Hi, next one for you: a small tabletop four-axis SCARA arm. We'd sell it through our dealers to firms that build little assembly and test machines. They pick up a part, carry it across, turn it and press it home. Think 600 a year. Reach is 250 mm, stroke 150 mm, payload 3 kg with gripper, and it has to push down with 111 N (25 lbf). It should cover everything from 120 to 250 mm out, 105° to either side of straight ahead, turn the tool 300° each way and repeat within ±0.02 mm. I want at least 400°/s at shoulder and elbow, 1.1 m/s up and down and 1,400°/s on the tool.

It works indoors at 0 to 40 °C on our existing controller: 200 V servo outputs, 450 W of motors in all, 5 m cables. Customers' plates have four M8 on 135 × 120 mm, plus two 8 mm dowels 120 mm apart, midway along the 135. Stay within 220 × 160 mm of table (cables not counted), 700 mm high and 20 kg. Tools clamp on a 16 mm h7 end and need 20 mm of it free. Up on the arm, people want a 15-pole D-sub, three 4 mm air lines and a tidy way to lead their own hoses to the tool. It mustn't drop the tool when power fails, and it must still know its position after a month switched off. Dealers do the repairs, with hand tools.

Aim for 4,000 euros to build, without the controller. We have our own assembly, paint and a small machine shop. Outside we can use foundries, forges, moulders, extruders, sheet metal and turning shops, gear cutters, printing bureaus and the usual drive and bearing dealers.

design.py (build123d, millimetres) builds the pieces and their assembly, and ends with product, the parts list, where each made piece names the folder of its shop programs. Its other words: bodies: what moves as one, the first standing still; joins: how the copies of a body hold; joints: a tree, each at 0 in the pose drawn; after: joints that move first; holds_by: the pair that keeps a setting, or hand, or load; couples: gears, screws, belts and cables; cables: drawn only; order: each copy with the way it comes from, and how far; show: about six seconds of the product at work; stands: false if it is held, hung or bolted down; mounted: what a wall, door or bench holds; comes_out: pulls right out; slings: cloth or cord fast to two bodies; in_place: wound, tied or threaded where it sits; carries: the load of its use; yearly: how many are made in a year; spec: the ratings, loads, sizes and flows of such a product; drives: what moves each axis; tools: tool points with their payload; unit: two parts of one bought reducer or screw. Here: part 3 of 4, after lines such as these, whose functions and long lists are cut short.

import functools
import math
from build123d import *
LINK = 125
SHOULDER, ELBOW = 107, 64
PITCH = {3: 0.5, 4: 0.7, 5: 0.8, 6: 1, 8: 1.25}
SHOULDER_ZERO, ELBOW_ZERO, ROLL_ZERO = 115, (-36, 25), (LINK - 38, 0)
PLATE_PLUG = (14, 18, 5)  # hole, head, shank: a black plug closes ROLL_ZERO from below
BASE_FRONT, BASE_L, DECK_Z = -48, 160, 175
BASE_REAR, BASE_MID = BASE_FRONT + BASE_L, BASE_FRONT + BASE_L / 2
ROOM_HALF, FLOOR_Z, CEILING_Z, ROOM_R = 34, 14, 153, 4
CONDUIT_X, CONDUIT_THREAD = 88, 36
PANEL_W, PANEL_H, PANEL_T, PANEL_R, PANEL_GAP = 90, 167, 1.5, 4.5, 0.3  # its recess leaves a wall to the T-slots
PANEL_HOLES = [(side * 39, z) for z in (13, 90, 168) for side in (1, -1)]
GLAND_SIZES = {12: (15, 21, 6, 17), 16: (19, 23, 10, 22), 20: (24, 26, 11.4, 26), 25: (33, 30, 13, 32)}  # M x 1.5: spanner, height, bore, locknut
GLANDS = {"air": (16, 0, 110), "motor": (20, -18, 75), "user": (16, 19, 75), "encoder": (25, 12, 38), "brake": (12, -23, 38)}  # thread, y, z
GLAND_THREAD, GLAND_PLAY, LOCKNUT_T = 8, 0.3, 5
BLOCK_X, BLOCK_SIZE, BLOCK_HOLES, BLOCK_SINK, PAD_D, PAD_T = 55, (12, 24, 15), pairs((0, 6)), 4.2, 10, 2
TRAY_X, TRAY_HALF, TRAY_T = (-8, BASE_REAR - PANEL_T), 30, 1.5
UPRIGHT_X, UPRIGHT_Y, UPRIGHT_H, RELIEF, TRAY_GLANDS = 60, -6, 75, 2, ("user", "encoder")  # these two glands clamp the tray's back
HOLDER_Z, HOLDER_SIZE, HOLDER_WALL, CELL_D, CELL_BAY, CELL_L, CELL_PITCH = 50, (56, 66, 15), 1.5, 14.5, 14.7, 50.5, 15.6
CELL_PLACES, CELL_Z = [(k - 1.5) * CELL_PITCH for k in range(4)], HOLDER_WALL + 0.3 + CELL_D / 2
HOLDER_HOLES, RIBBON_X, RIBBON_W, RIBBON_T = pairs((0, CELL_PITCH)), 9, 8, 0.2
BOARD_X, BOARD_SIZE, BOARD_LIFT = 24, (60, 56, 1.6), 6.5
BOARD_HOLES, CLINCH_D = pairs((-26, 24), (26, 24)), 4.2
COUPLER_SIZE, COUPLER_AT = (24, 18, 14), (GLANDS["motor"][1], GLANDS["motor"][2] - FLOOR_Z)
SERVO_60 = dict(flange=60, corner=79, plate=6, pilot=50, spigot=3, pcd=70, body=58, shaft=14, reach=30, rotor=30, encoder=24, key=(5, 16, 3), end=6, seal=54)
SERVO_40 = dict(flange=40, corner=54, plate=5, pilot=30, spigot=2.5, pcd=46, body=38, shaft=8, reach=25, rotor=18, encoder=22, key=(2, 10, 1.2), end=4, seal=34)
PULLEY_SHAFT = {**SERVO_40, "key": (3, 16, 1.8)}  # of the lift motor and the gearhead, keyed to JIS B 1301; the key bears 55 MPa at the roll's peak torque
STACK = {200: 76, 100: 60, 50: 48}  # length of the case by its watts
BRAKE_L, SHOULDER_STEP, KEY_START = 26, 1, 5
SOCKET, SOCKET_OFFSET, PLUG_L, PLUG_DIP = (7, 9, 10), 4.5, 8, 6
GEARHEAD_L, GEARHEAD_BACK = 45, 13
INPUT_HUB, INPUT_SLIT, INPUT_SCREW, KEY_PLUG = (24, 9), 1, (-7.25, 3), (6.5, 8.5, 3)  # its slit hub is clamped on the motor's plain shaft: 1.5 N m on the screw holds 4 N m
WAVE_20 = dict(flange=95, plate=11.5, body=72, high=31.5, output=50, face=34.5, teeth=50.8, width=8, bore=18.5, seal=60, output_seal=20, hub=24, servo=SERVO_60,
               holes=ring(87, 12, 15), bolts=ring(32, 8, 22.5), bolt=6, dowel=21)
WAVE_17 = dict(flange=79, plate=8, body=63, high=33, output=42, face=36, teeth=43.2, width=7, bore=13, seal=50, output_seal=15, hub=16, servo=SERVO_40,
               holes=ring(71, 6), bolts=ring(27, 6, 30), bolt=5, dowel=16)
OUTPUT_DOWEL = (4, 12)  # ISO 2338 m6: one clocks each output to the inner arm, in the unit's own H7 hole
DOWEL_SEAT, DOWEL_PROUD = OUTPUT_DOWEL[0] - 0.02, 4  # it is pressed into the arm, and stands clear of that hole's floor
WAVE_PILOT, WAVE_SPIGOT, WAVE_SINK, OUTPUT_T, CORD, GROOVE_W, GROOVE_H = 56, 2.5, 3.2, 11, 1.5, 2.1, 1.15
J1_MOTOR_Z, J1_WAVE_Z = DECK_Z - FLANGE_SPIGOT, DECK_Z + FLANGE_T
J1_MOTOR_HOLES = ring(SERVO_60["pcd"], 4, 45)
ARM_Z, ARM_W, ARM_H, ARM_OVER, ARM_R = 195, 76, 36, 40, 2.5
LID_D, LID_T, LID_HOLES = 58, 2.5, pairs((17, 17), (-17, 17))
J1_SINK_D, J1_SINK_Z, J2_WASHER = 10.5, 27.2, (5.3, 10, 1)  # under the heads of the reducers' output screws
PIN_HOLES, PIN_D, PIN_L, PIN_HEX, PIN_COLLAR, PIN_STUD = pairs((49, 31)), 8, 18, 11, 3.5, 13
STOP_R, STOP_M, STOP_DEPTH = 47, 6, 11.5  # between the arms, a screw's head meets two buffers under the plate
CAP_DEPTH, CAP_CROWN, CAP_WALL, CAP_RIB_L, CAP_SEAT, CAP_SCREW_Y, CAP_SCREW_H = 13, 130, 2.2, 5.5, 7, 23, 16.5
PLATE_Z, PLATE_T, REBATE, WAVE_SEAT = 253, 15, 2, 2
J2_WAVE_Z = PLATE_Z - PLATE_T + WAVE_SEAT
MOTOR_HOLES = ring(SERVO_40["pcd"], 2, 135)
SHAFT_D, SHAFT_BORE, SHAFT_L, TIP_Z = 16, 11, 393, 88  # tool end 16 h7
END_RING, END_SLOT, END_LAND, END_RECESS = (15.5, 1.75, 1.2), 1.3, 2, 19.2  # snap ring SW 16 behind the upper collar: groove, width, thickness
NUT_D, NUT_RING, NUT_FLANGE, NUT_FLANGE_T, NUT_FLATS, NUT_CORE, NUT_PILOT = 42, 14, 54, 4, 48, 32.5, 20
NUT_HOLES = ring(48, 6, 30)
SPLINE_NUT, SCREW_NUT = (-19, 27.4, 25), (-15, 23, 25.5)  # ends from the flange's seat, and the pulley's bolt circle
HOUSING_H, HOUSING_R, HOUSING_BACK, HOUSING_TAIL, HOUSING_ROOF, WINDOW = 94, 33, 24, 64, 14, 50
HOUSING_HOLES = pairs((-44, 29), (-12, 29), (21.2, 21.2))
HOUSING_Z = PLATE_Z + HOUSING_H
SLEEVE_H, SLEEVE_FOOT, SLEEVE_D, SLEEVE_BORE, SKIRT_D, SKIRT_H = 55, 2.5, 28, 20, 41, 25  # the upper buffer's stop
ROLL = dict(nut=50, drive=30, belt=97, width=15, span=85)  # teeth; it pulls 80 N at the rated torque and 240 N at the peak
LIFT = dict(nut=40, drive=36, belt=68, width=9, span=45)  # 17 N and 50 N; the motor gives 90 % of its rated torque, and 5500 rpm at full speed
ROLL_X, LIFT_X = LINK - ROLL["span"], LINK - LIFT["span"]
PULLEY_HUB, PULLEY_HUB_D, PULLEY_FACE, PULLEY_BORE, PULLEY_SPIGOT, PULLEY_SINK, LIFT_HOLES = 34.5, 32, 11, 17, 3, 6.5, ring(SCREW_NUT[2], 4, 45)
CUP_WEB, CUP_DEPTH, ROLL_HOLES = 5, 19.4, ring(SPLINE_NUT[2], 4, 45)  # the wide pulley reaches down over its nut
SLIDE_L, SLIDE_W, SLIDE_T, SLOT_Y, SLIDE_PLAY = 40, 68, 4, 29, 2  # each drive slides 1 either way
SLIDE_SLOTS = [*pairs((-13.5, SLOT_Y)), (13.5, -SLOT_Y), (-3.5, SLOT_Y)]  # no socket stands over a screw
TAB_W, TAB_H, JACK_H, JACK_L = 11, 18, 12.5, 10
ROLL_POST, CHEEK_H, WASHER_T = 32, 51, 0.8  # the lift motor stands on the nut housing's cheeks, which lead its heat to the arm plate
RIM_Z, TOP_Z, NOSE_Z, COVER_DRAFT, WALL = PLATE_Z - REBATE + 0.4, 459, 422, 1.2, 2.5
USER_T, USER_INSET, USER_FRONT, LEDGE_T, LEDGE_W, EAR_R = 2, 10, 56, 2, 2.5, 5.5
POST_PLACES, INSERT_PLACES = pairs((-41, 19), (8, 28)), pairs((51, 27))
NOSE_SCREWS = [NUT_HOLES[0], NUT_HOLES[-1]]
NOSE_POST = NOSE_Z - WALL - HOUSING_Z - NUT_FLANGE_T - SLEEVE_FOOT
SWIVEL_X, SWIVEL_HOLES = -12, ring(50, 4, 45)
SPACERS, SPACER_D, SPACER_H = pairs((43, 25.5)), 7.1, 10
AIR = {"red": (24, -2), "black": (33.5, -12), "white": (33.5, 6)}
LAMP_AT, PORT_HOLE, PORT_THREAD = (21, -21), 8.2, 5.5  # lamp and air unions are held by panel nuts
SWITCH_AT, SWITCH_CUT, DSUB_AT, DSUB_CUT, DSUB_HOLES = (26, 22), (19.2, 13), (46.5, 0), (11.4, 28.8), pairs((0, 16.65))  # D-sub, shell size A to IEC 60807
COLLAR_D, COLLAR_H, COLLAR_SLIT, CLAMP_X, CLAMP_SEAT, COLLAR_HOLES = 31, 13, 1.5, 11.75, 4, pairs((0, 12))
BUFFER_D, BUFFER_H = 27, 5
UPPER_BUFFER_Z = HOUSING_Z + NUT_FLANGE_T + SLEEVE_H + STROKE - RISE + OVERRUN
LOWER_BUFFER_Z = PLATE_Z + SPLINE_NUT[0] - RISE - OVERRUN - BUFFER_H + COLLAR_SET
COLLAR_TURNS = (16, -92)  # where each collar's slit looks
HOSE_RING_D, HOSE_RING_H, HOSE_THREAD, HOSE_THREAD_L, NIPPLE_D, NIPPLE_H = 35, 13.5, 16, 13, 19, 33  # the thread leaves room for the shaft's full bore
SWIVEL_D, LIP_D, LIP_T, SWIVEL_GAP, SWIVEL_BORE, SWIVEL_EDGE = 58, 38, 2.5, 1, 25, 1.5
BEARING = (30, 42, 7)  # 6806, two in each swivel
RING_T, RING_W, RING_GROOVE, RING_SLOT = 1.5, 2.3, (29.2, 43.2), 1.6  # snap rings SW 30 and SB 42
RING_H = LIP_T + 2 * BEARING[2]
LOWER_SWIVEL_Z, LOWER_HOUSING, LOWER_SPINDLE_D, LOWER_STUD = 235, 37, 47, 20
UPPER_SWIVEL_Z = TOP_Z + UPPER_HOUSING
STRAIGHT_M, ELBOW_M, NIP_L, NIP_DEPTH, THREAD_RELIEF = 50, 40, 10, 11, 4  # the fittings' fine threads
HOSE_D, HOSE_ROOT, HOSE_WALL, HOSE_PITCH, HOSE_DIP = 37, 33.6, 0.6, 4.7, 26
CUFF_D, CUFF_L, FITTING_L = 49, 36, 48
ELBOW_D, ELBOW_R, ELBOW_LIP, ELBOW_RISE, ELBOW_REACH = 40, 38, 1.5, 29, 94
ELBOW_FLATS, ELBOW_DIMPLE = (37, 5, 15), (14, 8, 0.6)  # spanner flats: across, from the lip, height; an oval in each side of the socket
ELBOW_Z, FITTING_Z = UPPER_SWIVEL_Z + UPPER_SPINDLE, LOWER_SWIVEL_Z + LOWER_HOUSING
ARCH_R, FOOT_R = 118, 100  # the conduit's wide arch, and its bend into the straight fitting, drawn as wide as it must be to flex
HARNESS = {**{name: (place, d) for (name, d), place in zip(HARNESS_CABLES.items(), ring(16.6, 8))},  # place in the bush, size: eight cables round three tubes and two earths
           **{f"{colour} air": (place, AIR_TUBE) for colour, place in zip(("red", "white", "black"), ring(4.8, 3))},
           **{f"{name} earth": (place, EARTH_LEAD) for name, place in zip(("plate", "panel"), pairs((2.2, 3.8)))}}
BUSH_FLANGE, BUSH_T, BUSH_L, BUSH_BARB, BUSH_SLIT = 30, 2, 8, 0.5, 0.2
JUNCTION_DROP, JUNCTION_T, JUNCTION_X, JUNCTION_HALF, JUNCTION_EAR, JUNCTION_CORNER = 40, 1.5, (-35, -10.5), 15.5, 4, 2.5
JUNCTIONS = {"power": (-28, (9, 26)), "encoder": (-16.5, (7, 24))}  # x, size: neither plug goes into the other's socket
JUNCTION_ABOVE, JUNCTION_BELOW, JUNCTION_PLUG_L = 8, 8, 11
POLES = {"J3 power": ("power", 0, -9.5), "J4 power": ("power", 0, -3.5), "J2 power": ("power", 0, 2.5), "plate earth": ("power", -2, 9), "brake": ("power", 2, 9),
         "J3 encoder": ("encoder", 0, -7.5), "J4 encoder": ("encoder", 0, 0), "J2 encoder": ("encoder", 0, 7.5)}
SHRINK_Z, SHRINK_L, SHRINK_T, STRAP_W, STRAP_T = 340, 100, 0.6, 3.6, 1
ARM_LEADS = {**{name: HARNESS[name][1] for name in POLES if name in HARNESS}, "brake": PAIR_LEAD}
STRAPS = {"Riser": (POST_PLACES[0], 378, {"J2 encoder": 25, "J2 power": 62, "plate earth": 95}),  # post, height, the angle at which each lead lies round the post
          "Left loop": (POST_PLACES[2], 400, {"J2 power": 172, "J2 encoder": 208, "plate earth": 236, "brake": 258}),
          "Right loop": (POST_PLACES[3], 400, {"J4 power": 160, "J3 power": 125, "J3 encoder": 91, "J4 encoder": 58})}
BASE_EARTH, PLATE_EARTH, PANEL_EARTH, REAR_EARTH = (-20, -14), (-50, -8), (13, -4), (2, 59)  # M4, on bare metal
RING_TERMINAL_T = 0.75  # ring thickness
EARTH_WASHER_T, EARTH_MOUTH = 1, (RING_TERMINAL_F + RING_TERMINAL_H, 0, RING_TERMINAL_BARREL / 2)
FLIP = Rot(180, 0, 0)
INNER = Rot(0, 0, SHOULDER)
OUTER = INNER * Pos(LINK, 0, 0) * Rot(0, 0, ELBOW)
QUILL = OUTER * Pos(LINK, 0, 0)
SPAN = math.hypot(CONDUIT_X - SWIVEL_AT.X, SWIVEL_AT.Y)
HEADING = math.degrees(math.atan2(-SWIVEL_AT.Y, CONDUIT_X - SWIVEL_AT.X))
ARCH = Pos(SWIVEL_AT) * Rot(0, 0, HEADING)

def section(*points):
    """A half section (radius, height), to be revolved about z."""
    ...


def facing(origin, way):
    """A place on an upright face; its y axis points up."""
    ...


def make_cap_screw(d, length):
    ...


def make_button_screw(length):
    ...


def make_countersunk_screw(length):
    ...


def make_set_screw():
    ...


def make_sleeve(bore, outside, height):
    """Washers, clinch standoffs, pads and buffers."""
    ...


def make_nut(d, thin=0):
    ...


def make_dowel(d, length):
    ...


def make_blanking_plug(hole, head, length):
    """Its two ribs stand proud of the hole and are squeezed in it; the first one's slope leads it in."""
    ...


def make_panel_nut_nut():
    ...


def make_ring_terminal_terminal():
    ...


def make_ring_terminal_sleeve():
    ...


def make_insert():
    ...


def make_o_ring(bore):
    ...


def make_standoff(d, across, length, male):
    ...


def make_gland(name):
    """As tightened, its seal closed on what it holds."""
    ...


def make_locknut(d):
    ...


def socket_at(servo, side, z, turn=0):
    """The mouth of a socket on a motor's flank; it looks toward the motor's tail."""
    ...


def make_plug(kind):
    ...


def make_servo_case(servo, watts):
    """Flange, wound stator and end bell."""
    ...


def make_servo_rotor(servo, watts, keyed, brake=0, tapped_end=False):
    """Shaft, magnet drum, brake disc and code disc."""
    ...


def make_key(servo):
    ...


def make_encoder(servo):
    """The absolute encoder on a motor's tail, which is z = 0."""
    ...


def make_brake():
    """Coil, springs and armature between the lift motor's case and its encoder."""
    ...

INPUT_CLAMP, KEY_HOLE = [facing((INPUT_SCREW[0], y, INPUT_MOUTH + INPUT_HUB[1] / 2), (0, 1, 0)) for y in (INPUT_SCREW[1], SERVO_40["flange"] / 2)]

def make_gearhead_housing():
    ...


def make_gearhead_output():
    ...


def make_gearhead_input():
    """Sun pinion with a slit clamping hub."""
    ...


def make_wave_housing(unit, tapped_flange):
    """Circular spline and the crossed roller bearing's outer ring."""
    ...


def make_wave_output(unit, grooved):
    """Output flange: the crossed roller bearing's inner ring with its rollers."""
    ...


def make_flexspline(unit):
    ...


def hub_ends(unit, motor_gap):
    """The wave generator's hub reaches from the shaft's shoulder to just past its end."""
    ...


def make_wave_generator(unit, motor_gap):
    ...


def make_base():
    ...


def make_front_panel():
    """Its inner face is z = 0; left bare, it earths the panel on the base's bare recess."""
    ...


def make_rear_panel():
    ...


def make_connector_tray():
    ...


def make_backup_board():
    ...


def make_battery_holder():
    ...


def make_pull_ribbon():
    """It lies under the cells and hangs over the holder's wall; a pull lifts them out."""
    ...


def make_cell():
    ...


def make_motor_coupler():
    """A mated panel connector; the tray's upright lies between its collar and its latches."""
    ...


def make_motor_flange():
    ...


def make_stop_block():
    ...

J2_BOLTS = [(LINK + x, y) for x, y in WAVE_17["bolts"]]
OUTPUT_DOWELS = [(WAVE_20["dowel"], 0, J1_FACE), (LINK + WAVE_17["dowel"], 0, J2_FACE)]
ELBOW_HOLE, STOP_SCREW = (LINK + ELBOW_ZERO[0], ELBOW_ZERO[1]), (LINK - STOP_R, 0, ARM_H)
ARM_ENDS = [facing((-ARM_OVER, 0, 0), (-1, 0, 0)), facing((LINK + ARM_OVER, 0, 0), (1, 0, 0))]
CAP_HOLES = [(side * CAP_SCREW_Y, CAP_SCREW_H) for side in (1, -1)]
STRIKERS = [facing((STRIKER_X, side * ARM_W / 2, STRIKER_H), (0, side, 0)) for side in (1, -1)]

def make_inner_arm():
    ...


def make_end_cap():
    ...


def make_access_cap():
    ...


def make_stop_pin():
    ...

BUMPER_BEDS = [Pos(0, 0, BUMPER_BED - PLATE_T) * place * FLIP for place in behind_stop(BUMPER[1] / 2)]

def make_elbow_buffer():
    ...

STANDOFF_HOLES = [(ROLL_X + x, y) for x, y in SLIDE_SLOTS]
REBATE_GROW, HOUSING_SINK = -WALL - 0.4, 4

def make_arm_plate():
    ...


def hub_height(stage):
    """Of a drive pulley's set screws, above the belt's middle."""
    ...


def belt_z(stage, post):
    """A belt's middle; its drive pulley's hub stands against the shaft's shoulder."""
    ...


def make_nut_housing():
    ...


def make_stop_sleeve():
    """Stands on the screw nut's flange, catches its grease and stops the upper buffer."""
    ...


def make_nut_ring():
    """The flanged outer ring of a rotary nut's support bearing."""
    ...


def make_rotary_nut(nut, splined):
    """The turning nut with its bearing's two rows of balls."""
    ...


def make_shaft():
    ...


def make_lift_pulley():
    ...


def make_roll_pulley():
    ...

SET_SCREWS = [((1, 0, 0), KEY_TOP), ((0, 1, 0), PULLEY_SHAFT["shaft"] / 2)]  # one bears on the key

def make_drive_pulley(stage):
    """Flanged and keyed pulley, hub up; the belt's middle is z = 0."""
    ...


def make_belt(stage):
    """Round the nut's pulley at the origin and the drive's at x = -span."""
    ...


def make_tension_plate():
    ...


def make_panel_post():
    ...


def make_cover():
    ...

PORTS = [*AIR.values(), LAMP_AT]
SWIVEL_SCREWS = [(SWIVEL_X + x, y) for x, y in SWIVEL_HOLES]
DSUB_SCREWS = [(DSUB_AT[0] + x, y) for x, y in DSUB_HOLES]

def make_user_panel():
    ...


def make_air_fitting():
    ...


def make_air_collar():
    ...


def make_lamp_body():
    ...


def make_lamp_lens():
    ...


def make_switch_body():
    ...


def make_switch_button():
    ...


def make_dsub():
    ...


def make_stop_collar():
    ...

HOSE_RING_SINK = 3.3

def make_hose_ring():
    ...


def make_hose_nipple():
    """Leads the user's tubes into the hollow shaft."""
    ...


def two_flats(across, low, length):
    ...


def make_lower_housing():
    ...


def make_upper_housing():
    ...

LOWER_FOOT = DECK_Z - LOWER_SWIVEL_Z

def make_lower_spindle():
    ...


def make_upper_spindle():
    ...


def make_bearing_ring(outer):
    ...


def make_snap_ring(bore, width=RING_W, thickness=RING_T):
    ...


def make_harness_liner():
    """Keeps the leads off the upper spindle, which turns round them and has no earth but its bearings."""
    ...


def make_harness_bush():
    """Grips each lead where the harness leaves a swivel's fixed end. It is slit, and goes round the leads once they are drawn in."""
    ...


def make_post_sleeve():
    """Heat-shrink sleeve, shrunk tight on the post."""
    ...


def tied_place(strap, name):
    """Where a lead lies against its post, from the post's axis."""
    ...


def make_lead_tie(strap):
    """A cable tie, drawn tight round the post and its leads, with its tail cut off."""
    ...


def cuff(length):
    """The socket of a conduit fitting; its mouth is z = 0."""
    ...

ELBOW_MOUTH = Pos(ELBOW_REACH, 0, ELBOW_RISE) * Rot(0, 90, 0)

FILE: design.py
def make_elbow_fitting():
    bore, neck = HOSE_ROOT / 2 - 1, 8
    with BuildPart() as elbow:
        with BuildSketch(Plane.YZ.offset(ELBOW_R)) as tube:
            with Locations((0, ELBOW_RISE)):
                Circle(ELBOW_D / 2)
                Circle(bore, mode=Mode.SUBTRACT)
        revolve(axis=Axis((ELBOW_R, 0, ELBOW_RISE - ELBOW_R), (0, -1, 0)), revolution_arc=90)
        split(bisect_by=Plane.XY.offset(ELBOW_LIP))
        two_flats(*ELBOW_FLATS)
        extrude(tube.sketch, amount=neck, dir=(1, 0, 0))
        revolve(section((bore, -NIP_L), (ELBOW_M / 2, -NIP_L), (ELBOW_M / 2, 0), (CUFF_D / 2 - 1, 0), (CUFF_D / 2 - 1, ELBOW_LIP), (bore, ELBOW_LIP)), Axis.Z)
        add(ELBOW_MOUTH * cuff(ELBOW_REACH - ELBOW_R - neck))
        for side in (1, -1):
            with BuildSketch(Plane(facing((ELBOW_REACH - CUFF_L - 2, side * (CUFF_D / 2 - 1.6 - ELBOW_DIMPLE[2]), ELBOW_RISE), (0, side, 0)))):
                SlotOverall(*ELBOW_DIMPLE[:2])
            extrude(amount=3, mode=Mode.SUBTRACT)
    return elbow.part

@functools.cache
def conduit_way():
    """The conduit's middle line in the upright plane through both swivels: an arch, a straight run and a bend."""
    top, low = ELBOW_Z + ELBOW_RISE, FITTING_Z + FITTING_L
    across, down = SPAN + FOOT_R - ELBOW_REACH, top - ARCH_R - low  # from the arch's centre to the bend's
    run = math.sqrt(across**2 + down**2 - (ARCH_R + FOOT_R) ** 2)
    lean = math.degrees(math.atan2(down, across) - math.atan2(run, ARCH_R + FOOT_R))
    with BuildLine() as way:
        Line((ELBOW_REACH - HOSE_DIP, top), (ELBOW_REACH, top))
        arch = JernArc((ELBOW_REACH, top), (1, 0), ARCH_R, -90 - lean)
        straight = Line(arch @ 1, arch @ 1 + arch % 1 * run)
        bend = JernArc(straight @ 1, arch % 1, FOOT_R, lean)
        Line(bend @ 1, (SPAN, low - HOSE_DIP))
    return Plane.XZ * way.wire()


def conduit_ribs():
    return round(conduit_way().length / HOSE_PITCH)


def make_conduit():
    way, ribs = conduit_way(), conduit_ribs()
    rows = [((k + part) / (ribs + 0.5), d) for k in range(ribs + 1) for part, d in ((0, HOSE_D), (0.5, HOSE_D), (0.63, HOSE_ROOT), (0.87, HOSE_ROOT))][:-2]
    planes = [Plane(way @ t, x_dir=(0, 1, 0), z_dir=way % t) for t, _ in rows]
    skins = [[Wire.make_circle(d / 2 - wall, plane) for plane, (_, d) in zip(planes, rows)] for wall in (0, HOSE_WALL)]
    faces = [Face.make_surface_from_curves(a.edge(), b.edge()) for skin in skins for a, b in zip(skin, skin[1:])]
    with BuildPart() as conduit:
        add(Solid(Shell(faces + [Face(skins[0][k], [skins[1][k]]) for k in (0, -1)])).fix(), clean=False)
    return conduit.part


# ---- Where the pieces stand
J1_MOTOR, J1_WAVE = Pos(0, 0, J1_MOTOR_Z) * Rot(0, 0, -90), Pos(0, 0, J1_WAVE_Z) * Rot(0, 0, -90)
J1_OUTPUT, J1_GAP = INNER * Pos(0, 0, J1_WAVE_Z), J1_WAVE_Z - J1_MOTOR_Z
ARM = INNER * Pos(0, 0, ARM_Z)
PLATE = OUTER * Pos(0, 0, PLATE_Z)
J2_MOTOR, J2_WAVE = PLATE * Rot(0, 0, -90) * FLIP, OUTER * Pos(0, 0, J2_WAVE_Z) * FLIP
J2_CAM, J2_OUTPUT, J2_GAP = J2_WAVE * Rot(0, 0, 90), INNER * Pos(LINK, 0, J2_WAVE_Z) * FLIP, PLATE_Z - J2_WAVE_Z
SPLINE, SCREW = QUILL * Pos(0, 0, PLATE_Z), QUILL * Pos(0, 0, HOUSING_Z)
ROLL_PULLEY, LIFT_PULLEY = SPLINE * Pos(0, 0, SPLINE_NUT[1]), SCREW * Pos(0, 0, SCREW_NUT[0]) * FLIP
SLIDES = [PLATE * Pos(ROLL_X, 0, ROLL_POST), PLATE * Pos(LIFT_X, 0, CHEEK_H)]
JACK_TIPS = [ROLL["span"] - HOUSING_TAIL, LIFT["span"] - HOUSING_BACK]  # on the nut housing's cheek, and on its back
GEARHEAD, LIFT_MOTOR = [slide * Pos(0, 0, SLIDE_T) * FLIP for slide in SLIDES]
ROLL_MOTOR = GEARHEAD * Pos(0, 0, -GEARHEAD_L)
ROLL_BELT_Z, LIFT_BELT_Z = belt_z(ROLL, ROLL_POST), belt_z(LIFT, CHEEK_H)
DRIVE_PULLEYS = [OUTER * Pos(ROLL_X, 0, ROLL_BELT_Z), OUTER * Pos(LIFT_X, 0, LIFT_BELT_Z)]
BRAKE = LIFT_MOTOR * Pos(0, 0, -STACK[100])
MOTORS = [(J1_MOTOR, SERVO_60, 200, 0), (J2_MOTOR, SERVO_40, 100, 0), (LIFT_MOTOR, SERVO_40, 100, BRAKE_L), (ROLL_MOTOR, SERVO_40, 50, 0)]
ENCODERS = [place * Pos(0, 0, -STACK[watts] - brake) for place, _, watts, brake in MOTORS]
POWER_PLUGS = [place * socket_at(servo, -1, SOCKET[2] - STACK[watts]) for place, servo, watts, _ in MOTORS]
SIGNAL_PLUGS = [place * socket_at(motor[1], 1, -SOCKET[2]) for place, motor in zip(ENCODERS, MOTORS)]
BRAKE_PLUG = BRAKE * socket_at(SERVO_40, -1, -SOCKET[2], 180)
USER = OUTER * Pos(0, 0, TOP_Z)
FRONT, REAR = facing((BASE_FRONT + PANEL_T, 0, 0), (-1, 0, 0)), facing((BASE_REAR - PANEL_T, 0, 0), (1, 0, 0))
TRAY, HOLDER = Pos(0, 0, FLOOR_Z), FRONT * Pos(0, HOLDER_Z) * Rot(0, 180, 0)
BOARD = TRAY * Pos(BOARD_X, 0, TRAY_T + BOARD_LIFT)
UPPER_COLLAR = QUILL * Pos(0, 0, UPPER_BUFFER_Z + BUFFER_H) * Rot(0, 0, COLLAR_TURNS[0])
LOWER_COLLAR = QUILL * Pos(0, 0, LOWER_BUFFER_Z - COLLAR_H) * Rot(0, 0, COLLAR_TURNS[1])
COLLARS = [UPPER_COLLAR, LOWER_COLLAR]
HOSE_RING = UPPER_COLLAR * Pos(0, 0, COLLAR_H)
SWIVELS = [Pos(CONDUIT_X, 0, LOWER_SWIVEL_Z), OUTER * Pos(SWIVEL_X, 0, UPPER_SWIVEL_Z) * FLIP]
BEARINGS = [swivel * Pos(0, 0, LIP_T + k * BEARING[2]) for swivel in SWIVELS for k in (0, 1)]
BUSHES = [Pos(CONDUIT_X, 0, DECK_Z - LOWER_STUD) * Rot(0, 0, 180), USER * Pos(SWIVEL_X, 0, -USER_T) * Rot(0, 0, 180)]  # with the arm stretched out, the harness has no twist
JUNCTION = USER * Pos(0, 0, -USER_T - JUNCTION_DROP - JUNCTION_T)
JUNCTION_SOCKETS = {kind: JUNCTION * Pos(x, 0) for kind, (x, _) in JUNCTIONS.items()}
LEAD_TIES = {strap: OUTER * Pos(*post, z) for strap, (post, z, _) in STRAPS.items()}
EARTHS = [Pos(*BASE_EARTH, FLOOR_Z) * Rot(0, 0, 90), PLATE * Pos(*PLATE_EARTH) * Rot(0, 0, 90), USER * Pos(*PANEL_EARTH, -USER_T) * Rot(0, 0, 90) * FLIP,
          REAR * Pos(*REAR_EARTH, -TRAY_T) * Rot(0, 0, 190) * FLIP]
STRAIGHT_FITTING, ELBOW_FITTING = Pos(CONDUIT_X, 0, FITTING_Z), ARCH * Pos(0, 0, ELBOW_Z)


def spread(frame, places, z, turn=Location()):
    """A place for each hole of a pattern, at that height in the frame."""
    return [frame * Pos(x, y, z) * turn for x, y in places]


def locknuts(d):
    return [REAR * Pos(y, z, -LOCKNUT_T - TRAY_T * (name in TRAY_GLANDS)) for name, (size, y, z) in GLANDS.items() if size == d]


# ---- Cable ways
def spot(frame, x=0, y=0, z=0):
    return (frame * Pos(x, y, z)).position


def xyz(vector):
    return [round(value, 3) for value in vector]


def bent(body, d, *corners):
    """Straight runs between corners, each of which is rounded as widely as its runs allow, up to five diameters."""
    corners = [Vector(corner) for corner in corners]
    runs = [b - a for a, b in zip(corners, corners[1:])]
    wanted = [0] + [5 * d * math.tan(math.radians(a.get_angle(b)) / 2) for a, b in zip(runs, runs[1:])] + [0]
    share = [min(1, 0.98 * run.length / (a + b or 1)) for run, a, b in zip(runs, wanted, wanted[1:])]
    way = [(corners[0], runs[0])]
    for k, (before, after) in enumerate(zip(runs, runs[1:]), 1):
        back = wanted[k] * min(share[k - 1], share[k])
        way += [(corners[k] - before.normalized() * back, before), (corners[k] + after.normalized() * back, after)]
    return [[body, xyz(point), xyz(run.normalized())] for point, run in way + [(corners[-1], runs[-1])]]


def lead(body, d, start, way, end):
    """From one mouth to another. Its way gives the straight run out of the first, its corners, and the straight run into the second."""
    frame, (first, *corners, last) = OUTER if body == "outer arm" else Location(), way
    return bent(body, d, start.position, start.position + start.direction * first, *[spot(frame, *corner) for corner in corners], end.position + end.direction * last, end.position)


def harness(name, start, end):
    """From a mouth in the base, through both swivels and the conduit, to one under the user panel."""
    ((x, y), d), way, bend = HARNESS[name], conduit_way(), Pos(ELBOW_R, 0, ELBOW_Z + ELBOW_RISE - ELBOW_R)
    feet, heads = 180 - HEADING, 360 + HEADING - SHOULDER - ELBOW  # how the bundle is turned to the conduit's plane at its two ends
    stations = [("lower swivel" if t > 0.5 else "upper swivel", way @ t, way % t, t) for t in (1, 0.93, 0.85, 0.77, 0.66, 0.55, 0.45, 0.35, 0.2, 0.07, 0)]
    stations += [("upper swivel", spot(bend, 0, 0, ELBOW_R), Vector(1, 0, 0), 0), ("upper swivel", spot(bend, -ELBOW_R), Vector(0, 0, 1), 0)]
    arch = [[body, xyz(spot(ARCH, p.X - out * t.Z, side, p.Z + out * t.X)), xyz(spot(Rot(0, 0, HEADING), *-t))]
            for body, p, t, share in stations for out, side, _ in [Vector(x, y).rotate(Axis.Z, heads + (feet - heads) * share)]]
    below, above = mouth(BUSHES[0], x, y, -BUSH_T, (0, 0, -1)), mouth(BUSHES[1], x, -y, -BUSH_T, (0, 0, -1))
    return (lead("base", d, start, BASE_WAYS[name], below) + [["base", xyz(spot(BUSHES[0], x, y, LOWER_STUD - LOWER_FOOT)), [0, 0, 1]]] + arch +
            [["outer arm", xyz(spot(BUSHES[1], x, -y, USER_T + BUSH_L)), [0, 0, -1]]] + lead("outer arm", d, above, PANEL_WAYS[name], end))


def mouth(frame, x=0, y=0, z=0, way=(0, 0, 1)):
    """Where a lead ends, and the way that it leaves."""
    return Axis(spot(frame, x, y, z), spot(frame, *way) - frame.position)


def on_plug(plug):
    return mouth(plug, z=PLUG_L)


def on_ring(earth):
    return mouth(earth * Pos(EARTH_MOUTH), z=EARTH_WASHER_T, way=(1, 0, 0))


def on_board(x, y):
    return mouth(BOARD, x, y, BOARD_SIZE[2] + 7)


def on_coupler(y, z):
    """A pole of the motor connector's inner half."""
    return mouth(TRAY * Pos(UPRIGHT_X, *COUPLER_AT), -COUPLER_SIZE[0] / 2, y, z, (-1, 0, 0))


def on_socket(name):
    """A pole of the junction under the user panel, on the harness's side."""
    return mouth(JUNCTION_SOCKETS[POLES[name][0]], *POLES[name][1:], JUNCTION_ABOVE)


def on_junction_plug(name):
    return mouth(JUNCTION_SOCKETS[POLES[name][0]], *POLES[name][1:], -JUNCTION_BELOW - JUNCTION_PLUG_L, (0, 0, -1))


def on_tie(strap, name, side):
    """Where a lead leaves a cable tie upward (1) or downward (-1)."""
    return mouth(LEAD_TIES[strap], *tied_place(strap, name), side * STRAP_W / 2, (0, 0, side))


def arm_lead(name, start):
    """From a motor's plug or the plate's earth: up the rear post if it is tied there, over to a front post and down it, and in a loop up to the junction."""
    front = next(strap for strap in ("Left loop", "Right loop") if name in STRAPS[strap][2])
    riser = [on_tie("Riser", name, -1), on_tie("Riser", name, 1)] if name in STRAPS["Riser"][2] else []
    ends = [start, *riser, on_tie(front, name, 1), on_tie(front, name, -1), on_junction_plug(name)]
    return [point for a, way, b in zip(ends[::2], TIED_WAYS[name], ends[1::2]) for point in lead("outer arm", ARM_LEADS[name], a, way, b)]


def on_gland(name, y=0, z=0):
    return Axis(in_gland(name, y, z), (-1, 0, 0))


def under_panel(x, y, depth):
    return mouth(USER, x, y, -depth, (0, 0, -1))


def in_gland(name, y=0, z=0, x=BASE_REAR - PANEL_T - GLAND_THREAD):
    return Vector(x, GLANDS[name][1] + y, GLANDS[name][2] + z)


def tail(name, d, sweep, high=0, y=0, z=0):
    """The cable outside: it comes along the table round the base's flank, and rises to its gland."""
    mouth = in_gland(name, y, z, BASE_REAR + GLAND_SIZES[GLANDS[name][0]][1])
    reach, lying = max(mouth.X + 2.6 * d, 150 + sweep), d / 2 + high
    points = [Vector(x, across - sweep, lying) for x, across in TABLE_WAY] + [Vector(reach - 8, -52 - sweep, lying + mouth.Z / 10), Vector(reach, 0.7 * mouth.Y - 14, 0.62 * mouth.Z), mouth]
    ways = [points[1] - points[0], *[(b - a).normalized() + (c - b).normalized() for a, b, c in zip(points, points[1:], points[2:])], Vector(-1, 0, 0)]
    return [["base", xyz(point), xyz(way.normalized())] for point, way in zip(points, ways)]


def air_tail(y, z):
    """An air tube's short end, which hangs from its gland."""
    return [["base", xyz(in_gland("air", y, z - drop, x + z * drop / 60)), way] for x, drop, way in ((196, 88, [-0.2, 0, 1]), (172, 29, [-0.6, 0, 0.8]), (136, 0, [-1, 0, 0]))]


def cable(d, finish, through):
    return {"d": d, "finish": finish, "through": through}


TABLE_WAY = [(-165, -58), (-60, -96), (20, -100), (98, -88)]
MOTOR_POLES, EARTH_POLES = [(0, -3), (5.5, 3), (0, 3), (-5.5, 3)], [(7.5, -5), (-7.5, -5), (4.5, -5), (-4.5, -5)]
# The loops in the base let the rear panel with its tray, and the front panel with its cells, draw out 120; the user's and the brake's cable and the air tubes
# slide through their loosened glands
BASE_WAYS = {
    "J1 driver": (17, (58, -3, 43), 21), "J1 encoder": (36, (-17, 26, 47), (26, 20, 14), 9), "J1 power": (11, (8, -34, 14), (-40, -19, 51), (-10, 20, 61), 49),
    "J2 driver": (5, (79, 9, 46), 16), "J2 encoder": (14, (31, -29, 70), (47, -31, 134), 13), "J2 power": (18, (34, -24, 114), (44, -11, 142), (44, 22, 103), 66), "J3 driver": (10, 19),
    "J3 encoder": (13, (72, 33, 81), 21), "J3 power": (28, (40, -37, 141), (41, 23, 151), (52, 37, 122), 19), "J4 driver": (13, (63, 13, 51), 12),
    "J4 encoder": (26, (33, 28, 77), (59, -18, 105), 11), "J4 power": (22, (35, -1, 45), (92, 1, 83), (50, -26, 109), (46, -8, 128), 11),
    "base earth": (10, (36, 31, 66), (31, 31, 123), (-10, 31, 101), (-44, 31, 89), 28), "black air": (20, (75, 17, 108), (89, 26, 128), 18),
    "brake supply": (16, (90, -10, 73), (96, -7, 116), 1), "cells": (14, (-21, -30, 72), (-46, -1, 110), (-19, 31, 80), (-34, 27, 42), 12),
    "panel earth": (29, (23, -37, 85), (57, 3, 89), (33, 2, 135), 14), "plate earth": (21, (31, 15, 46), (69, 11, 72), (92, -15, 112), 2),
    "rear earth": (8, (43, -31, 84), (60, -32, 79), (101, -24, 57), 5), "red air": (15, 23), "user": (28, 18), "white air": (17, (87, -7, 125), 6),
}
# Under the user panel the harness runs without slack to its sockets and fittings
PANEL_WAYS = {
    "J2 encoder": (2, 2), "J2 power": (4, 4), "J3 encoder": (3, (-8, -8, 445), 4), "J3 power": (4, (-24, -8, 437), 4), "J4 encoder": (3, (-14, -6, 443), 4),
    "J4 power": (3, (-25, -2, 437), 3), "black air": (10, (17, -10, 435), 13), "black lamp": (9, 16), "brake": (20, 9), "brake supply": (5, (7, 12, 431), 14),
    "panel earth": (9, (-14, 3, 438), (4, 18, 448), 10), "plate earth": (12, 3), "red air": (14, (12, -6, 433), 8), "red lamp": (4, (29, -18, 434), 3), "user": (10, (19, 0, 429), 26),
    "white air": (6, (1, 5, 438), 16),
}
# The arm's leads, span by span. Each last span is the loop that lets the user panel rise 60; hanging at its lowest, it stays 40 above both belts
TIED_WAYS = {
    "J2 encoder": [(6, (-28, 10, 355), 6), (7, (-25, 23, 417), 14), (10, (5, 10, 337), (8, -23, 355), 7)],
    "J2 power": [(4, (-31, 21, 353), 4), (2, (-32, 32, 414), 22), (2, (0, 39, 347), (-18, 2, 335), 22)], "J3 encoder": [(14, (32, -24, 441), 7), (11, (28, -19, 354), (-7, -9, 329), 27)],
    "J3 power": [(7, (51, -24, 419), (18, -10, 427), 10), (16, (8, -2, 348), 65)], "J4 encoder": [(4, (50, -19, 418), (29, 1, 427), 8), (6, (19, 21, 341), 56)],
    "J4 power": [(44, (9, -8, 439), 8), (9, (-22, -38, 336), (-35, -7, 345), 10)], "brake": [(8, 10), (11, (2, -2, 341), (-36, -1, 350), 15)],
    "plate earth": [(10, (-45, 29, 320), 1), (10, (-22, 26, 423), 14), (4, (-10, -30, 367), 49)],
}


# ---- Words for the list of pieces
def copies(name, last=1, first=1):
    return [f"{name}-{k}" for k in range(first, last + 1)]


def each(*names):
    return [f"{name}-1" for name in names]


def made(name, material, finish, threads=()):
    return {name: {"folder": name.lower().replace(" ", "_"), "material": material, "finish": finish, **({"threads": list(threads)} if threads else {})}}


def sold(name, material, finish, grams, threads=(), **more):
    return {"bought": name, "material": material, "finish": finish, "grams": grams, **({"threads": list(threads)} if threads else {}), **more}


def thread(d, start, end, places=((0, 0),), male=False, pitch=None):
    return [{"male": male, "d": d, "pitch": pitch or PITCH[d], "from": xyz((x, y, start)), "to": xyz((x, y, end))} for x, y in places]


def hinge(name, on, moves, frame, **more):
    return {"name": name, "type": "hinge", "on": on, "moves": moves, "at": xyz(frame.position), "axis": [0, 0, 1], **more}


def put(names, travel=40, way=(0, 0, 1), frame=Location()):
    return {"put": names, "from": xyz(spot(frame, *way) - frame.position), "travel": travel}


def raise_into(names, travel=40):
    return put(names, travel, (0, 0, -1))


def swivel_steps(name, k, mouth):
    """Bearings and the housing's ring go in at the mouth, the spindle from the lip."""
    bearings = [put([f"Swivel bearing outer ring-{n}", f"Swivel bearing inner ring-{n}"], 50, (0, 0, mouth)) for n in (2 * k - 1, 2 * k)]
    return [{"put": [f"{name} swivel housing-1"]}, *bearings, put([f"Housing snap ring-{k}"], 40, (0, 0, mouth)),
            put([f"{name} swivel spindle-1"], 40, (0, 0, -mouth)), put([f"Spindle snap ring-{k}"], 40, (0, 0, mouth))]


def drive_steps(k, drive, name, frame):
    """A motor or gearhead on its tension plate, with its key and pulley."""
    return [{"put": [f"Tension plate-{k}"]}, put([f"Jack screw-{k}"], 20, (-1, 0, 0), OUTER), put(drive), put(copies("Drive screw", 2 * k, 2 * k - 1), 130), put([f"Pulley key-{k}"], 20, (1, 0, 0), frame),
            raise_into([f"{name} drive pulley-1"]), *[put([f"Set screw-{2 * k - 1 + n}"], 20, way, OUTER) for n, (way, _) in enumerate(SET_SCREWS)]]


def pose(shoulder, elbow, lift, roll, seconds):
    """A move of the four axes; the conduit turns both swivels toward each other."""
    top = spot(Rot(0, 0, SHOULDER + shoulder) * Pos(LINK, 0, 0) * Rot(0, 0, ELBOW + elbow), SWIVEL_X)
    turn = round(math.degrees(math.atan2(-top.Y, CONDUIT_X - top.X)) - HEADING, 1)
    return {"move": {"shoulder": shoulder, "elbow": elbow, "lift": lift, "roll": roll, "lower swivel": turn, "upper swivel": turn - shoulder - elbow}, "seconds": seconds}


WHITE, BLACK, GREY, RUBBER, EARTH = "#ece6dc paint", "black plastic", "#77736e paint", "black rubber", "#8fb52a plastic"
GALVANISED, TOUGH = "galvanised steel DX51D", "alloy steel 42CrMo4"
STEEL, SHEET, BAR, EXTRUDED, ALLOY = "mild steel S235", "steel DC01", "free-cutting steel 11SMnPb30", "aluminium 6063-T6", "aluminium 6061-T6"
SERVOS = {"J1": "AC servo motor 200 V 200 W, 0.64 N m, 3000 rpm rated, 6000 at most, 60 mm flange, with oil seal and absolute encoder",
          "J2": "AC servo motor 200 V 100 W, 0.32 N m, 3000 rpm rated, 6000 at most, 40 mm flange, with oil seal and absolute encoder",
          "J3": "AC servo motor 200 V 100 W, 0.32 N m, 3000 rpm rated, 6000 at most, 40 mm flange, with 24 V 6 W spring brake and absolute encoder",
          "J4": "AC servo motor 200 V 50 W, 0.16 N m, 3000 rpm rated, 6000 at most, 40 mm flange, with absolute encoder"}
SERVO_GRAMS = {"J1": (720, 260, 120), "J2": (330, 90, 70), "J3": (330, 105, 70), "J4": (260, 60, 70)}  # case, rotor, encoder
SERVO_ENDS = {"J1": thread(6, SERVO_60["reach"], SERVO_60["reach"] - 13), "J2": thread(4, SERVO_40["reach"], SERVO_40["reach"] - 8.8)}
WAVES = {"J1": ("strain wave reducer unit 20, 50 to 1, 25 N m, with crossed roller output bearing", WAVE_20, "steel", (700, 148, 34, 110)),
         "J2": ("strain wave reducer unit 17, 50 to 1, 16 N m, with crossed roller output bearing", WAVE_17, WHITE, (485, 108, 27, 60))}
SCREW_SPLINE = "ball screw spline 16 x 16 lead, hollow, 393 long, with rotary screw nut and rotary spline nut"
PLANETARY, THIN_BEARING = "planetary gearbox 40 mm, 9 to 1, 4 N m, low backlash, clamping input hub for an 8 mm shaft, keyed output in bearings for 500 N across", "thin section bearing 30 x 42 x 7, radial, 2.9 kN"
PUSH_IN, LAMP, SWITCH = "push-in bulkhead union for 4 mm tube, M8 x 0.75", "panel pilot lamp with red LED, 24 V 10 mA, M8 x 0.75", "panel push button 24 V 3 A, momentary, snap-in 19.2 x 13"
HOLDER_NAME = "battery holder for four AA cells, with spring contacts, a pull ribbon, a lead for each cell and a common return"
JUNCTION_KINDS = {"power": ("16 poles, 250 V 5 A", "white plastic"), "encoder": ("22 poles, 30 V 1 A", BLACK)}
CRIMP_RING = "crimp ring terminal M4, red, 0.5-1.5 mm2"
STRAIGHT, ELBOWED = "straight conduit fitting M50 x 1.5 for 37 mm corrugated conduit", "elbow conduit fitting M40 x 1.5 for 37 mm corrugated conduit"
# Screws and studs go in with medium thread locker, but for those of the earth, the covers and the base's panels.
# The reducers' output screws are drawn to 10 kN: their heads press 230 MPa at the shoulder and 180 at the elbow, and the joints slip at 190 and 120 N m.
SCREWS = {"ISO7380 M3x6": ["Board screw", "Junction screw"], "ISO7380 M3x8": ["Panel screw", "Nose screw", "Swivel screw"],
          "ISO10642 M3x8": ["Access cap screw", "Insert screw", "Post screw"], "ISO10642 M3x10": ["Roll pulley screw"], "ISO4026 M4x4": ["Set screw"],
          "ISO4762 M3x10": ["Nut flange screw", "Jack screw", "Input clamp screw"], "ISO4762 M3x12": ["End cap screw", "Sleeve screw"], "ISO4762 M3x45": ["Lift pulley screw"],
          "ISO4762 M3x20": ["Housing screw", "Hose ring screw"], "ISO4762 M3x25": ["J1 flange screw"],
          "ISO4762 M4x8": ["J2 end screw"], "ISO4762 M4x10": ["Drive screw", "Earth screw"], "ISO4762 M4x20": ["J2 flange screw"], "ISO4762 M4x25": ["Stop block screw"],
          "ISO4762 M4x12": ["J1 motor screw", "J2 motor screw", "J4 motor screw", "Clamp screw", "Slot screw"],
          "ISO4762 M5x16": ["J2 output screw"], "ISO4762 M6x10": ["Elbow stop screw"], "ISO4762 M6x12": ["J1 end screw", "J1 output screw"]}
ON_COLLAR = ["Buffer", "Stop collar", "Clamp screw"]
PLATED = ["Panel screw", "Nose screw", "Access cap screw", "End cap screw", "Insert screw", "Post screw", "Earth screw", "Stop block screw", "Clamp screw", "Hose ring screw", "Elbow stop screw"]


if __name__ == "__main__":
    cell, set_screw, insert, nut_ring, standoff = make_cell(), make_set_screw(), make_insert(), make_nut_ring(), make_sleeve(3, CLINCH_D, TRAY_T + BOARD_LIFT)
    end_cap, stop_pin, slide, post = make_end_cap(), make_stop_pin(), make_tension_plate(), make_panel_post()
    spacer, air_fitting, collar = make_sleeve(4, SPACER_D, USER_T + SPACER_H), make_air_fitting(), make_stop_collar()
    outer_ring, inner_ring, bush = make_bearing_ring(True), make_bearing_ring(False), make_harness_bush()
    panel_nut, earth_ring, earth_sleeve = make_panel_nut_nut(), make_ring_terminal_terminal(), make_ring_terminal_sleeve()
    shaft_ring, bore_ring = make_snap_ring(RING_GROOVE[0]), make_snap_ring(RING_GROOVE[1] - 2 * RING_W)
    j1_hub, j2_hub = hub_ends(WAVE_20, J1_GAP)[1], hub_ends(WAVE_17, J2_GAP)[1]
    assembly = Compound(children=[
        Location() * make_base(),  # Base-1
        FRONT * make_front_panel(),  # Front panel-1
        REAR * make_rear_panel(),  # Rear panel-1
        *[p * make_button_screw(8) for end in (FRONT, REAR) for p in spread(end, PANEL_HOLES, PANEL_T)],  # Panel screw
        REAR * Pos(*GLANDS["air"][1:], PANEL_T) * make_gland("air"),  # Air gland-1
        REAR * Pos(*GLANDS["motor"][1:], PANEL_T) * make_gland("motor"),  # Motor gland-1
        REAR * Pos(*GLANDS["user"][1:], PANEL_T) * make_gland("user"),  # User gland-1
        REAR * Pos(*GLANDS["encoder"][1:], PANEL_T) * make_gland("encoder"),  # Encoder gland-1
        REAR * Pos(*GLANDS["brake"][1:], PANEL_T) * make_gland("brake"),  # Brake gland-1
        *[p * make_locknut(12) for p in locknuts(12)],  # Locknut M12
        *[p * make_locknut(16) for p in locknuts(16)],  # Locknut M16
        *[p * make_locknut(20) for p in locknuts(20)],  # Locknut M20
        *[p * make_locknut(25) for p in locknuts(25)],  # Locknut M25
        HOLDER * make_battery_holder(),  # Battery holder-1
        HOLDER * make_pull_ribbon(),  # Pull ribbon-1
        *[HOLDER * Pos(-CELL_L / 2, y, CELL_Z - (CELL_BAY - CELL_D) / 2) * Rot(0, 90, 0) * cell for y in CELL_PLACES],  # Lithium cell
        *[p * make_sleeve(0, 3, 6) for p in spread(HOLDER, HOLDER_HOLES, -PANEL_T)],  # Holder stud
        *[p * make_nut(3, 1.5) for p in spread(HOLDER, HOLDER_HOLES, HOLDER_WALL)],  # Holder nut
        TRAY * make_connector_tray(),  # Connector tray-1
        *[p * standoff for p in spread(BOARD, BOARD_HOLES, -BOARD_LIFT - TRAY_T)],  # Board standoff
        BOARD * make_backup_board(),  # Backup board-1
        *[p * make_button_screw(6) for p in spread(BOARD, BOARD_HOLES, BOARD_SIZE[2])],  # Board screw
        TRAY * Pos(UPRIGHT_X, *COUPLER_AT) * make_motor_coupler(),  # Motor connector-1
        Pos(BLOCK_X, 0, DECK_Z) * make_stop_block(),  # Stop block-1
        *[p * make_cap_screw(4, 25) for p in spread(Pos(BLOCK_X, 0, DECK_Z), BLOCK_HOLES, BLOCK_SIZE[2] - BLOCK_SINK)],  # Stop block screw
        *[facing((BLOCK_X, side * BLOCK_SIZE[1] / 2, DECK_Z + BLOCK_SIZE[2] / 2), (0, side, 0)) * make_sleeve(0, PAD_D, PAD_T) for side in (1, -1)],  # Stop pad
        Pos(0, 0, DECK_Z) * make_motor_flange(),  # Motor flange-1
        J1_MOTOR * make_servo_case(SERVO_60, 200),  # J1 motor-1
        J1_MOTOR * make_servo_rotor(SERVO_60, 200, True, tapped_end=True),  # J1 rotor-1
        ENCODERS[0] * make_encoder(SERVO_60),  # J1 encoder-1
        J1_MOTOR * make_key(SERVO_60),  # J1 key-1
        J1_MOTOR * Pos(0, 0, GROOVE_H / 2) * make_o_ring(SERVO_60["seal"]),  # J1 motor O-ring-1
        *[p * make_cap_screw(4, 12) for p in spread(J1_MOTOR, J1_MOTOR_HOLES, -SERVO_60["plate"], FLIP)],  # J1 motor screw
        J1_WAVE * make_wave_housing(WAVE_20, False),  # J1 circular spline-1
        J1_OUTPUT * make_wave_output(WAVE_20, True),  # J1 output bearing-1
        J1_OUTPUT * make_flexspline(WAVE_20),  # J1 flexspline-1
        J1_WAVE * make_wave_generator(WAVE_20, J1_GAP),  # J1 wave generator-1
        J1_WAVE * Pos(0, 0, j1_hub) * make_sleeve(6.4, 18, 1.6),  # J1 end washer-1
        J1_WAVE * Pos(0, 0, j1_hub + 1.6) * make_cap_screw(6, 12),  # J1 end screw-1
        J1_WAVE * Pos(0, 0, -GROOVE_H / 2) * make_o_ring(WAVE_20["seal"]),  # J1 flange O-ring-1
        J1_OUTPUT * Pos(0, 0, WAVE_20["face"] - GROOVE_H / 2) * make_o_ring(WAVE_20["output_seal"]),  # J1 output O-ring-1
        *[p * make_cap_screw(3, 25) for p in spread(J1_WAVE, WAVE_20["holes"], WAVE_20["plate"] - WAVE_SINK)],  # J1 flange screw
        ARM * make_inner_arm(),  # Inner arm-1
        *[p * make_cap_screw(6, 12) for p in spread(ARM, WAVE_20["bolts"], J1_SINK_Z)],  # J1 output screw
        ARM * Pos(0, 0, ARM_H - LID_T) * make_access_cap(),  # Access cap-1
        *[p * make_countersunk_screw(8) for p in spread(ARM, LID_HOLES, ARM_H)],  # Access cap screw
        *[ARM * end * end_cap for end in ARM_ENDS],  # End cap

        *[p * make_cap_screw(3, 12) for end in ARM_ENDS for p in spread(ARM * end, CAP_HOLES, CAP_SEAT)],  # End cap screw
        *[p * stop_pin for p in spread(ARM, PIN_HOLES, 0, FLIP)],  # Stop pin
        *[ARM * p * make_cap_screw(5, 6) for p in STRIKERS],  # Striker screw
        ARM * Pos(STOP_SCREW) * make_cap_screw(STOP_M, 10),  # Elbow stop screw-1
        *[ARM * Pos(place) * way * Pos(0, 0, -DOWEL_PROUD) * make_dowel(*OUTPUT_DOWEL) for place, way in zip(OUTPUT_DOWELS, (Location(), FLIP))],  # Output dowel
        *[p * make_sleeve(*J2_WASHER) for p in spread(ARM, J2_BOLTS, 0, FLIP)],  # J2 output washer
        *[p * make_cap_screw(5, 16) for p in spread(ARM, J2_BOLTS, -J2_WASHER[2], FLIP)],  # J2 output screw
        PLATE * make_arm_plate(),  # Arm plate-1
        *[PLATE * p * make_elbow_buffer() for p in BUMPER_BEDS],  # Elbow buffer
        PLATE * Pos(*ROLL_ZERO, -PLATE_T) * FLIP * make_blanking_plug(*PLATE_PLUG),  # Plate plug-1
        J2_WAVE * make_wave_housing(WAVE_17, True),  # J2 circular spline-1
        J2_OUTPUT * make_wave_output(WAVE_17, False),  # J2 output bearing-1
        J2_OUTPUT * make_flexspline(WAVE_17),  # J2 flexspline-1
        J2_CAM * make_wave_generator(WAVE_17, J2_GAP),  # J2 wave generator-1
        J2_CAM * Pos(0, 0, j2_hub) * make_sleeve(4.3, 12, 1),  # J2 end washer-1
        J2_CAM * Pos(0, 0, j2_hub + 1) * make_cap_screw(4, 8),  # J2 end screw-1
        J2_WAVE * Pos(0, 0, GROOVE_H / 2) * make_o_ring(WAVE_17["seal"]),  # J2 flange O-ring-1
        J2_OUTPUT * Pos(0, 0, WAVE_17["face"] + GROOVE_H / 2) * make_o_ring(WAVE_17["output_seal"]),  # J2 output O-ring-1
        *[p * make_cap_screw(4, 20) for p in spread(PLATE, WAVE_17["holes"], 0)],  # J2 flange screw
        J2_MOTOR * make_servo_case(SERVO_40, 100),  # J2 motor-1
        J2_MOTOR * make_servo_rotor(SERVO_40, 100, True, tapped_end=True),  # J2 rotor-1
        ENCODERS[1] * make_encoder(SERVO_40),  # J2 encoder-1
        J2_MOTOR * make_key(SERVO_40),  # J2 key-1
        J2_MOTOR * Pos(0, 0, GROOVE_H / 2) * make_o_ring(SERVO_40["seal"]),  # J2 motor O-ring-1
        *[p * make_cap_screw(4, 12) for p in spread(PLATE, MOTOR_HOLES, SERVO_40["plate"])],  # J2 motor screw
        SPLINE * nut_ring,  # Spline nut bearing-1
        SPLINE * make_rotary_nut(SPLINE_NUT, True),  # Spline nut-1
        SCREW * nut_ring,  # Screw nut bearing-1
        SCREW * make_rotary_nut(SCREW_NUT, False),  # Screw nut-1
        QUILL * Pos(0, 0, TIP_Z) * make_shaft(),  # Screw spline shaft-1
        QUILL * Pos(0, 0, TIP_Z + SHAFT_L - END_LAND - END_SLOT) * make_snap_ring(*END_RING),  # Shaft snap ring-1
        *[p * make_cap_screw(3, 10) for p in spread(SPLINE, NUT_HOLES, NUT_FLANGE_T)],  # Nut flange screw
        SCREW * Pos(0, 0, NUT_FLANGE_T) * make_stop_sleeve(),  # Stop sleeve-1
        *[p * make_cap_screw(3, 12) for p in spread(SCREW, NUT_HOLES[1:-1], NUT_FLANGE_T + SLEEVE_FOOT)],  # Sleeve screw
        SPLINE * make_nut_housing(),  # Nut housing-1
        *[p * make_cap_screw(3, 20) for p in spread(SPLINE, HOUSING_HOLES, HOUSING_SINK - PLATE_T, FLIP)],  # Housing screw
        ROLL_PULLEY * make_roll_pulley(),  # Roll nut pulley-1
        *[p * make_countersunk_screw(10) for p in spread(ROLL_PULLEY, ROLL_HOLES, CUP_WEB)],  # Roll pulley screw
        LIFT_PULLEY * make_lift_pulley(),  # Lift nut pulley-1
        *[p * make_cap_screw(3, 45) for p in spread(LIFT_PULLEY, LIFT_HOLES, PULLEY_HUB + PULLEY_FACE - PULLEY_SINK)],  # Lift pulley screw
        *[p * make_standoff(4, 7, ROLL_POST, 8) for p in spread(PLATE, STANDOFF_HOLES, 0)],  # Roll standoff
        *[p * slide for p in SLIDES],  # Tension plate
        *[p * make_sleeve(4.3, 9, WASHER_T) for frame in SLIDES for p in spread(frame, SLIDE_SLOTS, SLIDE_T)],  # Slot washer
        *[p * make_cap_screw(4, 12) for frame in SLIDES for p in spread(frame, SLIDE_SLOTS, SLIDE_T + WASHER_T)],  # Slot screw
        *[frame * facing((tip - JACK_L, SLOT_Y, JACK_H), (-1, 0, 0)) * make_cap_screw(3, JACK_L) for frame, tip in zip(SLIDES, JACK_TIPS)],  # Jack screw
        *[p * make_cap_screw(4, 10) for frame in SLIDES for p in spread(frame, MOTOR_HOLES, SLIDE_T + SERVO_40["plate"])],  # Drive screw
        GEARHEAD * make_gearhead_housing(),  # Gearhead housing-1
        GEARHEAD * make_gearhead_output(),  # Gearhead output-1
        GEARHEAD * make_gearhead_input(),  # Gearhead input-1
        GEARHEAD * INPUT_CLAMP * make_cap_screw(3, 10),  # Input clamp screw-1
        GEARHEAD * KEY_HOLE * make_blanking_plug(*KEY_PLUG),  # Gearhead plug-1
        ROLL_MOTOR * make_servo_case(SERVO_40, 50),  # J4 motor-1
        ROLL_MOTOR * make_servo_rotor(SERVO_40, 50, False),  # J4 rotor-1
        ENCODERS[3] * make_encoder(SERVO_40),  # J4 encoder-1
        *[p * make_cap_screw(4, 12) for p in spread(ROLL_MOTOR, MOTOR_HOLES, -SERVO_40["plate"], FLIP)],  # J4 motor screw
        LIFT_MOTOR * make_servo_case(SERVO_40, 100),  # J3 motor-1
        LIFT_MOTOR * make_servo_rotor(PULLEY_SHAFT, 100, True, BRAKE_L),  # J3 rotor-1
        BRAKE * make_brake(),  # J3 brake-1
        ENCODERS[2] * make_encoder(SERVO_40),  # J3 encoder-1
        *[p * make_key(PULLEY_SHAFT) for p in (GEARHEAD, LIFT_MOTOR)],  # Pulley key
        DRIVE_PULLEYS[0] * make_drive_pulley(ROLL),  # Roll drive pulley-1
        DRIVE_PULLEYS[1] * make_drive_pulley(LIFT),  # Lift drive pulley-1
        *[p * facing((0, 0, hub_height(stage)), way) * Pos(0, 0, tip + 4) * set_screw for p, stage in zip(DRIVE_PULLEYS, (ROLL, LIFT)) for way, tip in SET_SCREWS],  # Set screw
        QUILL * Pos(0, 0, ROLL_BELT_Z) * make_belt(ROLL),  # Roll belt-1
        QUILL * Pos(0, 0, LIFT_BELT_Z) * make_belt(LIFT),  # Lift belt-1
        *[p * make_plug("power") for p in POWER_PLUGS],  # Power plug
        BRAKE_PLUG * make_plug("brake"),  # Brake plug-1
        *[p * make_plug("encoder") for p in SIGNAL_PLUGS],  # Encoder plug
        *[p * post for p in spread(PLATE, POST_PLACES, 0)],  # Panel post
        *[p * make_post_sleeve() for p in spread(OUTER, POST_PLACES, SHRINK_Z)],  # Post sleeve
        LEAD_TIES["Riser"] * make_lead_tie("Riser"),  # Riser tie-1
        LEAD_TIES["Left loop"] * make_lead_tie("Left loop"),  # Left loop tie-1
        LEAD_TIES["Right loop"] * make_lead_tie("Right loop"),  # Right loop tie-1
        *[p * make_standoff(3, 5.5, NOSE_POST, 12) for p in spread(SCREW, NOSE_SCREWS, NUT_FLANGE_T + SLEEVE_FOOT)],  # Nose standoff
        OUTER * Pos(0, 0, RIM_Z) * make_cover(),  # Cover-1
        *[p * insert for p in spread(USER, INSERT_PLACES, -USER_T)],  # Cover insert
        *[p * make_button_screw(8) for p in spread(QUILL, NOSE_SCREWS, NOSE_Z)],  # Nose screw
        USER * Pos(0, 0, -USER_T) * make_user_panel(),  # User panel-1
        *[p * make_countersunk_screw(8) for p in spread(USER, POST_PLACES, 0)],  # Post screw
        *[p * make_countersunk_screw(8) for p in spread(USER, INSERT_PLACES, 0)],  # Insert screw
        *[p * spacer for p in spread(USER, SPACERS, -USER_T)],  # Panel spacer
        *[p * air_fitting for p in spread(USER, AIR.values(), 0)],  # Air fitting
        USER * Pos(*AIR["red"]) * make_air_collar(),  # Red release collar-1
        USER * Pos(*AIR["black"]) * make_air_collar(),  # Black release collar-1
        USER * Pos(*AIR["white"]) * make_air_collar(),  # White release collar-1
        USER * Pos(*LAMP_AT) * make_lamp_body(),  # Alarm lamp-1
        USER * Pos(*LAMP_AT) * make_lamp_lens(),  # Alarm lamp lens-1
        *[p * panel_nut for p in spread(USER, PORTS, -USER_T, FLIP)],  # Panel nut
        USER * Pos(*SWITCH_AT) * make_switch_body(),  # Brake release switch-1
        USER * Pos(*SWITCH_AT) * make_switch_button(),  # Brake release button-1
        USER * Pos(*DSUB_AT) * make_dsub(),  # User connector-1
        *[p * make_standoff(3, 5.5, 5, 6) for p in spread(USER, DSUB_SCREWS, 1)],  # Screw lock
        *[p * make_nut(3) for p in spread(USER, DSUB_SCREWS, -USER_T, FLIP)],  # Connector nut
        *[p * make_sleeve(4.3, 8, EARTH_WASHER_T) for p in EARTHS],  # Earth washer
        *[p * Pos(0, 0, EARTH_WASHER_T) * earth_ring for p in EARTHS],  # Earth ring
        *[p * Pos(0, 0, EARTH_WASHER_T) * earth_sleeve for p in EARTHS],  # Earth sleeve
        *[p * Pos(0, 0, EARTH_WASHER_T + RING_TERMINAL_T) * make_cap_screw(4, 10) for p in EARTHS[:2]],  # Earth screw
        *[p * Pos(0, 0, -sheet) * make_sleeve(0, 4, 10) for p, sheet in zip(EARTHS[2:], (USER_T, PANEL_T + TRAY_T))],  # Earth stud
        *[p * Pos(0, 0, EARTH_WASHER_T + RING_TERMINAL_T) * Rot(0, 0, 30) * make_nut(4) for p in EARTHS[2:]],  # Earth nut
        *[p * bush for p in BUSHES],  # Harness bush
        *[QUILL * Pos(0, 0, z) * make_sleeve(SHAFT_D + 0.2, BUFFER_D, BUFFER_H) for z in (UPPER_BUFFER_Z, LOWER_BUFFER_Z)],  # Buffer
        *[p * collar for p in COLLARS],  # Stop collar
        *[p * facing((CLAMP_X, CLAMP_SEAT, COLLAR_H / 2), (0, 1, 0)) * make_cap_screw(4, 12) for p in COLLARS],  # Clamp screw
        HOSE_RING * make_hose_ring(),  # Hose ring-1
        *[p * make_cap_screw(3, 20) for p in spread(HOSE_RING, COLLAR_HOLES, HOSE_RING_H - HOSE_RING_SINK)],  # Hose ring screw
        HOSE_RING * Pos(0, 0, HOSE_RING_H) * make_hose_nipple(),  # Hose nipple-1
        SWIVELS[0] * make_lower_spindle(),  # Lower swivel spindle-1
        SWIVELS[0] * Rot(0, 0, HEADING + 90) * make_lower_housing(),  # Lower swivel housing-1
        SWIVELS[1] * make_upper_spindle(),  # Upper swivel spindle-1
        SWIVELS[1] * make_harness_liner(),  # Harness liner-1
        SWIVELS[1] * make_upper_housing(),  # Upper swivel housing-1
        *[p * outer_ring for p in BEARINGS],  # Swivel bearing outer ring
        *[p * inner_ring for p in BEARINGS],  # Swivel bearing inner ring
        *[p * Pos(0, 0, RING_H) * shaft_ring for p in SWIVELS],  # Spindle snap ring
        *[p * Pos(0, 0, RING_H) * bore_ring for p in SWIVELS],  # Housing snap ring
        *[p * make_button_screw(8) for p in spread(USER, SWIVEL_SCREWS[::3], -USER_T, FLIP)],  # Swivel screw
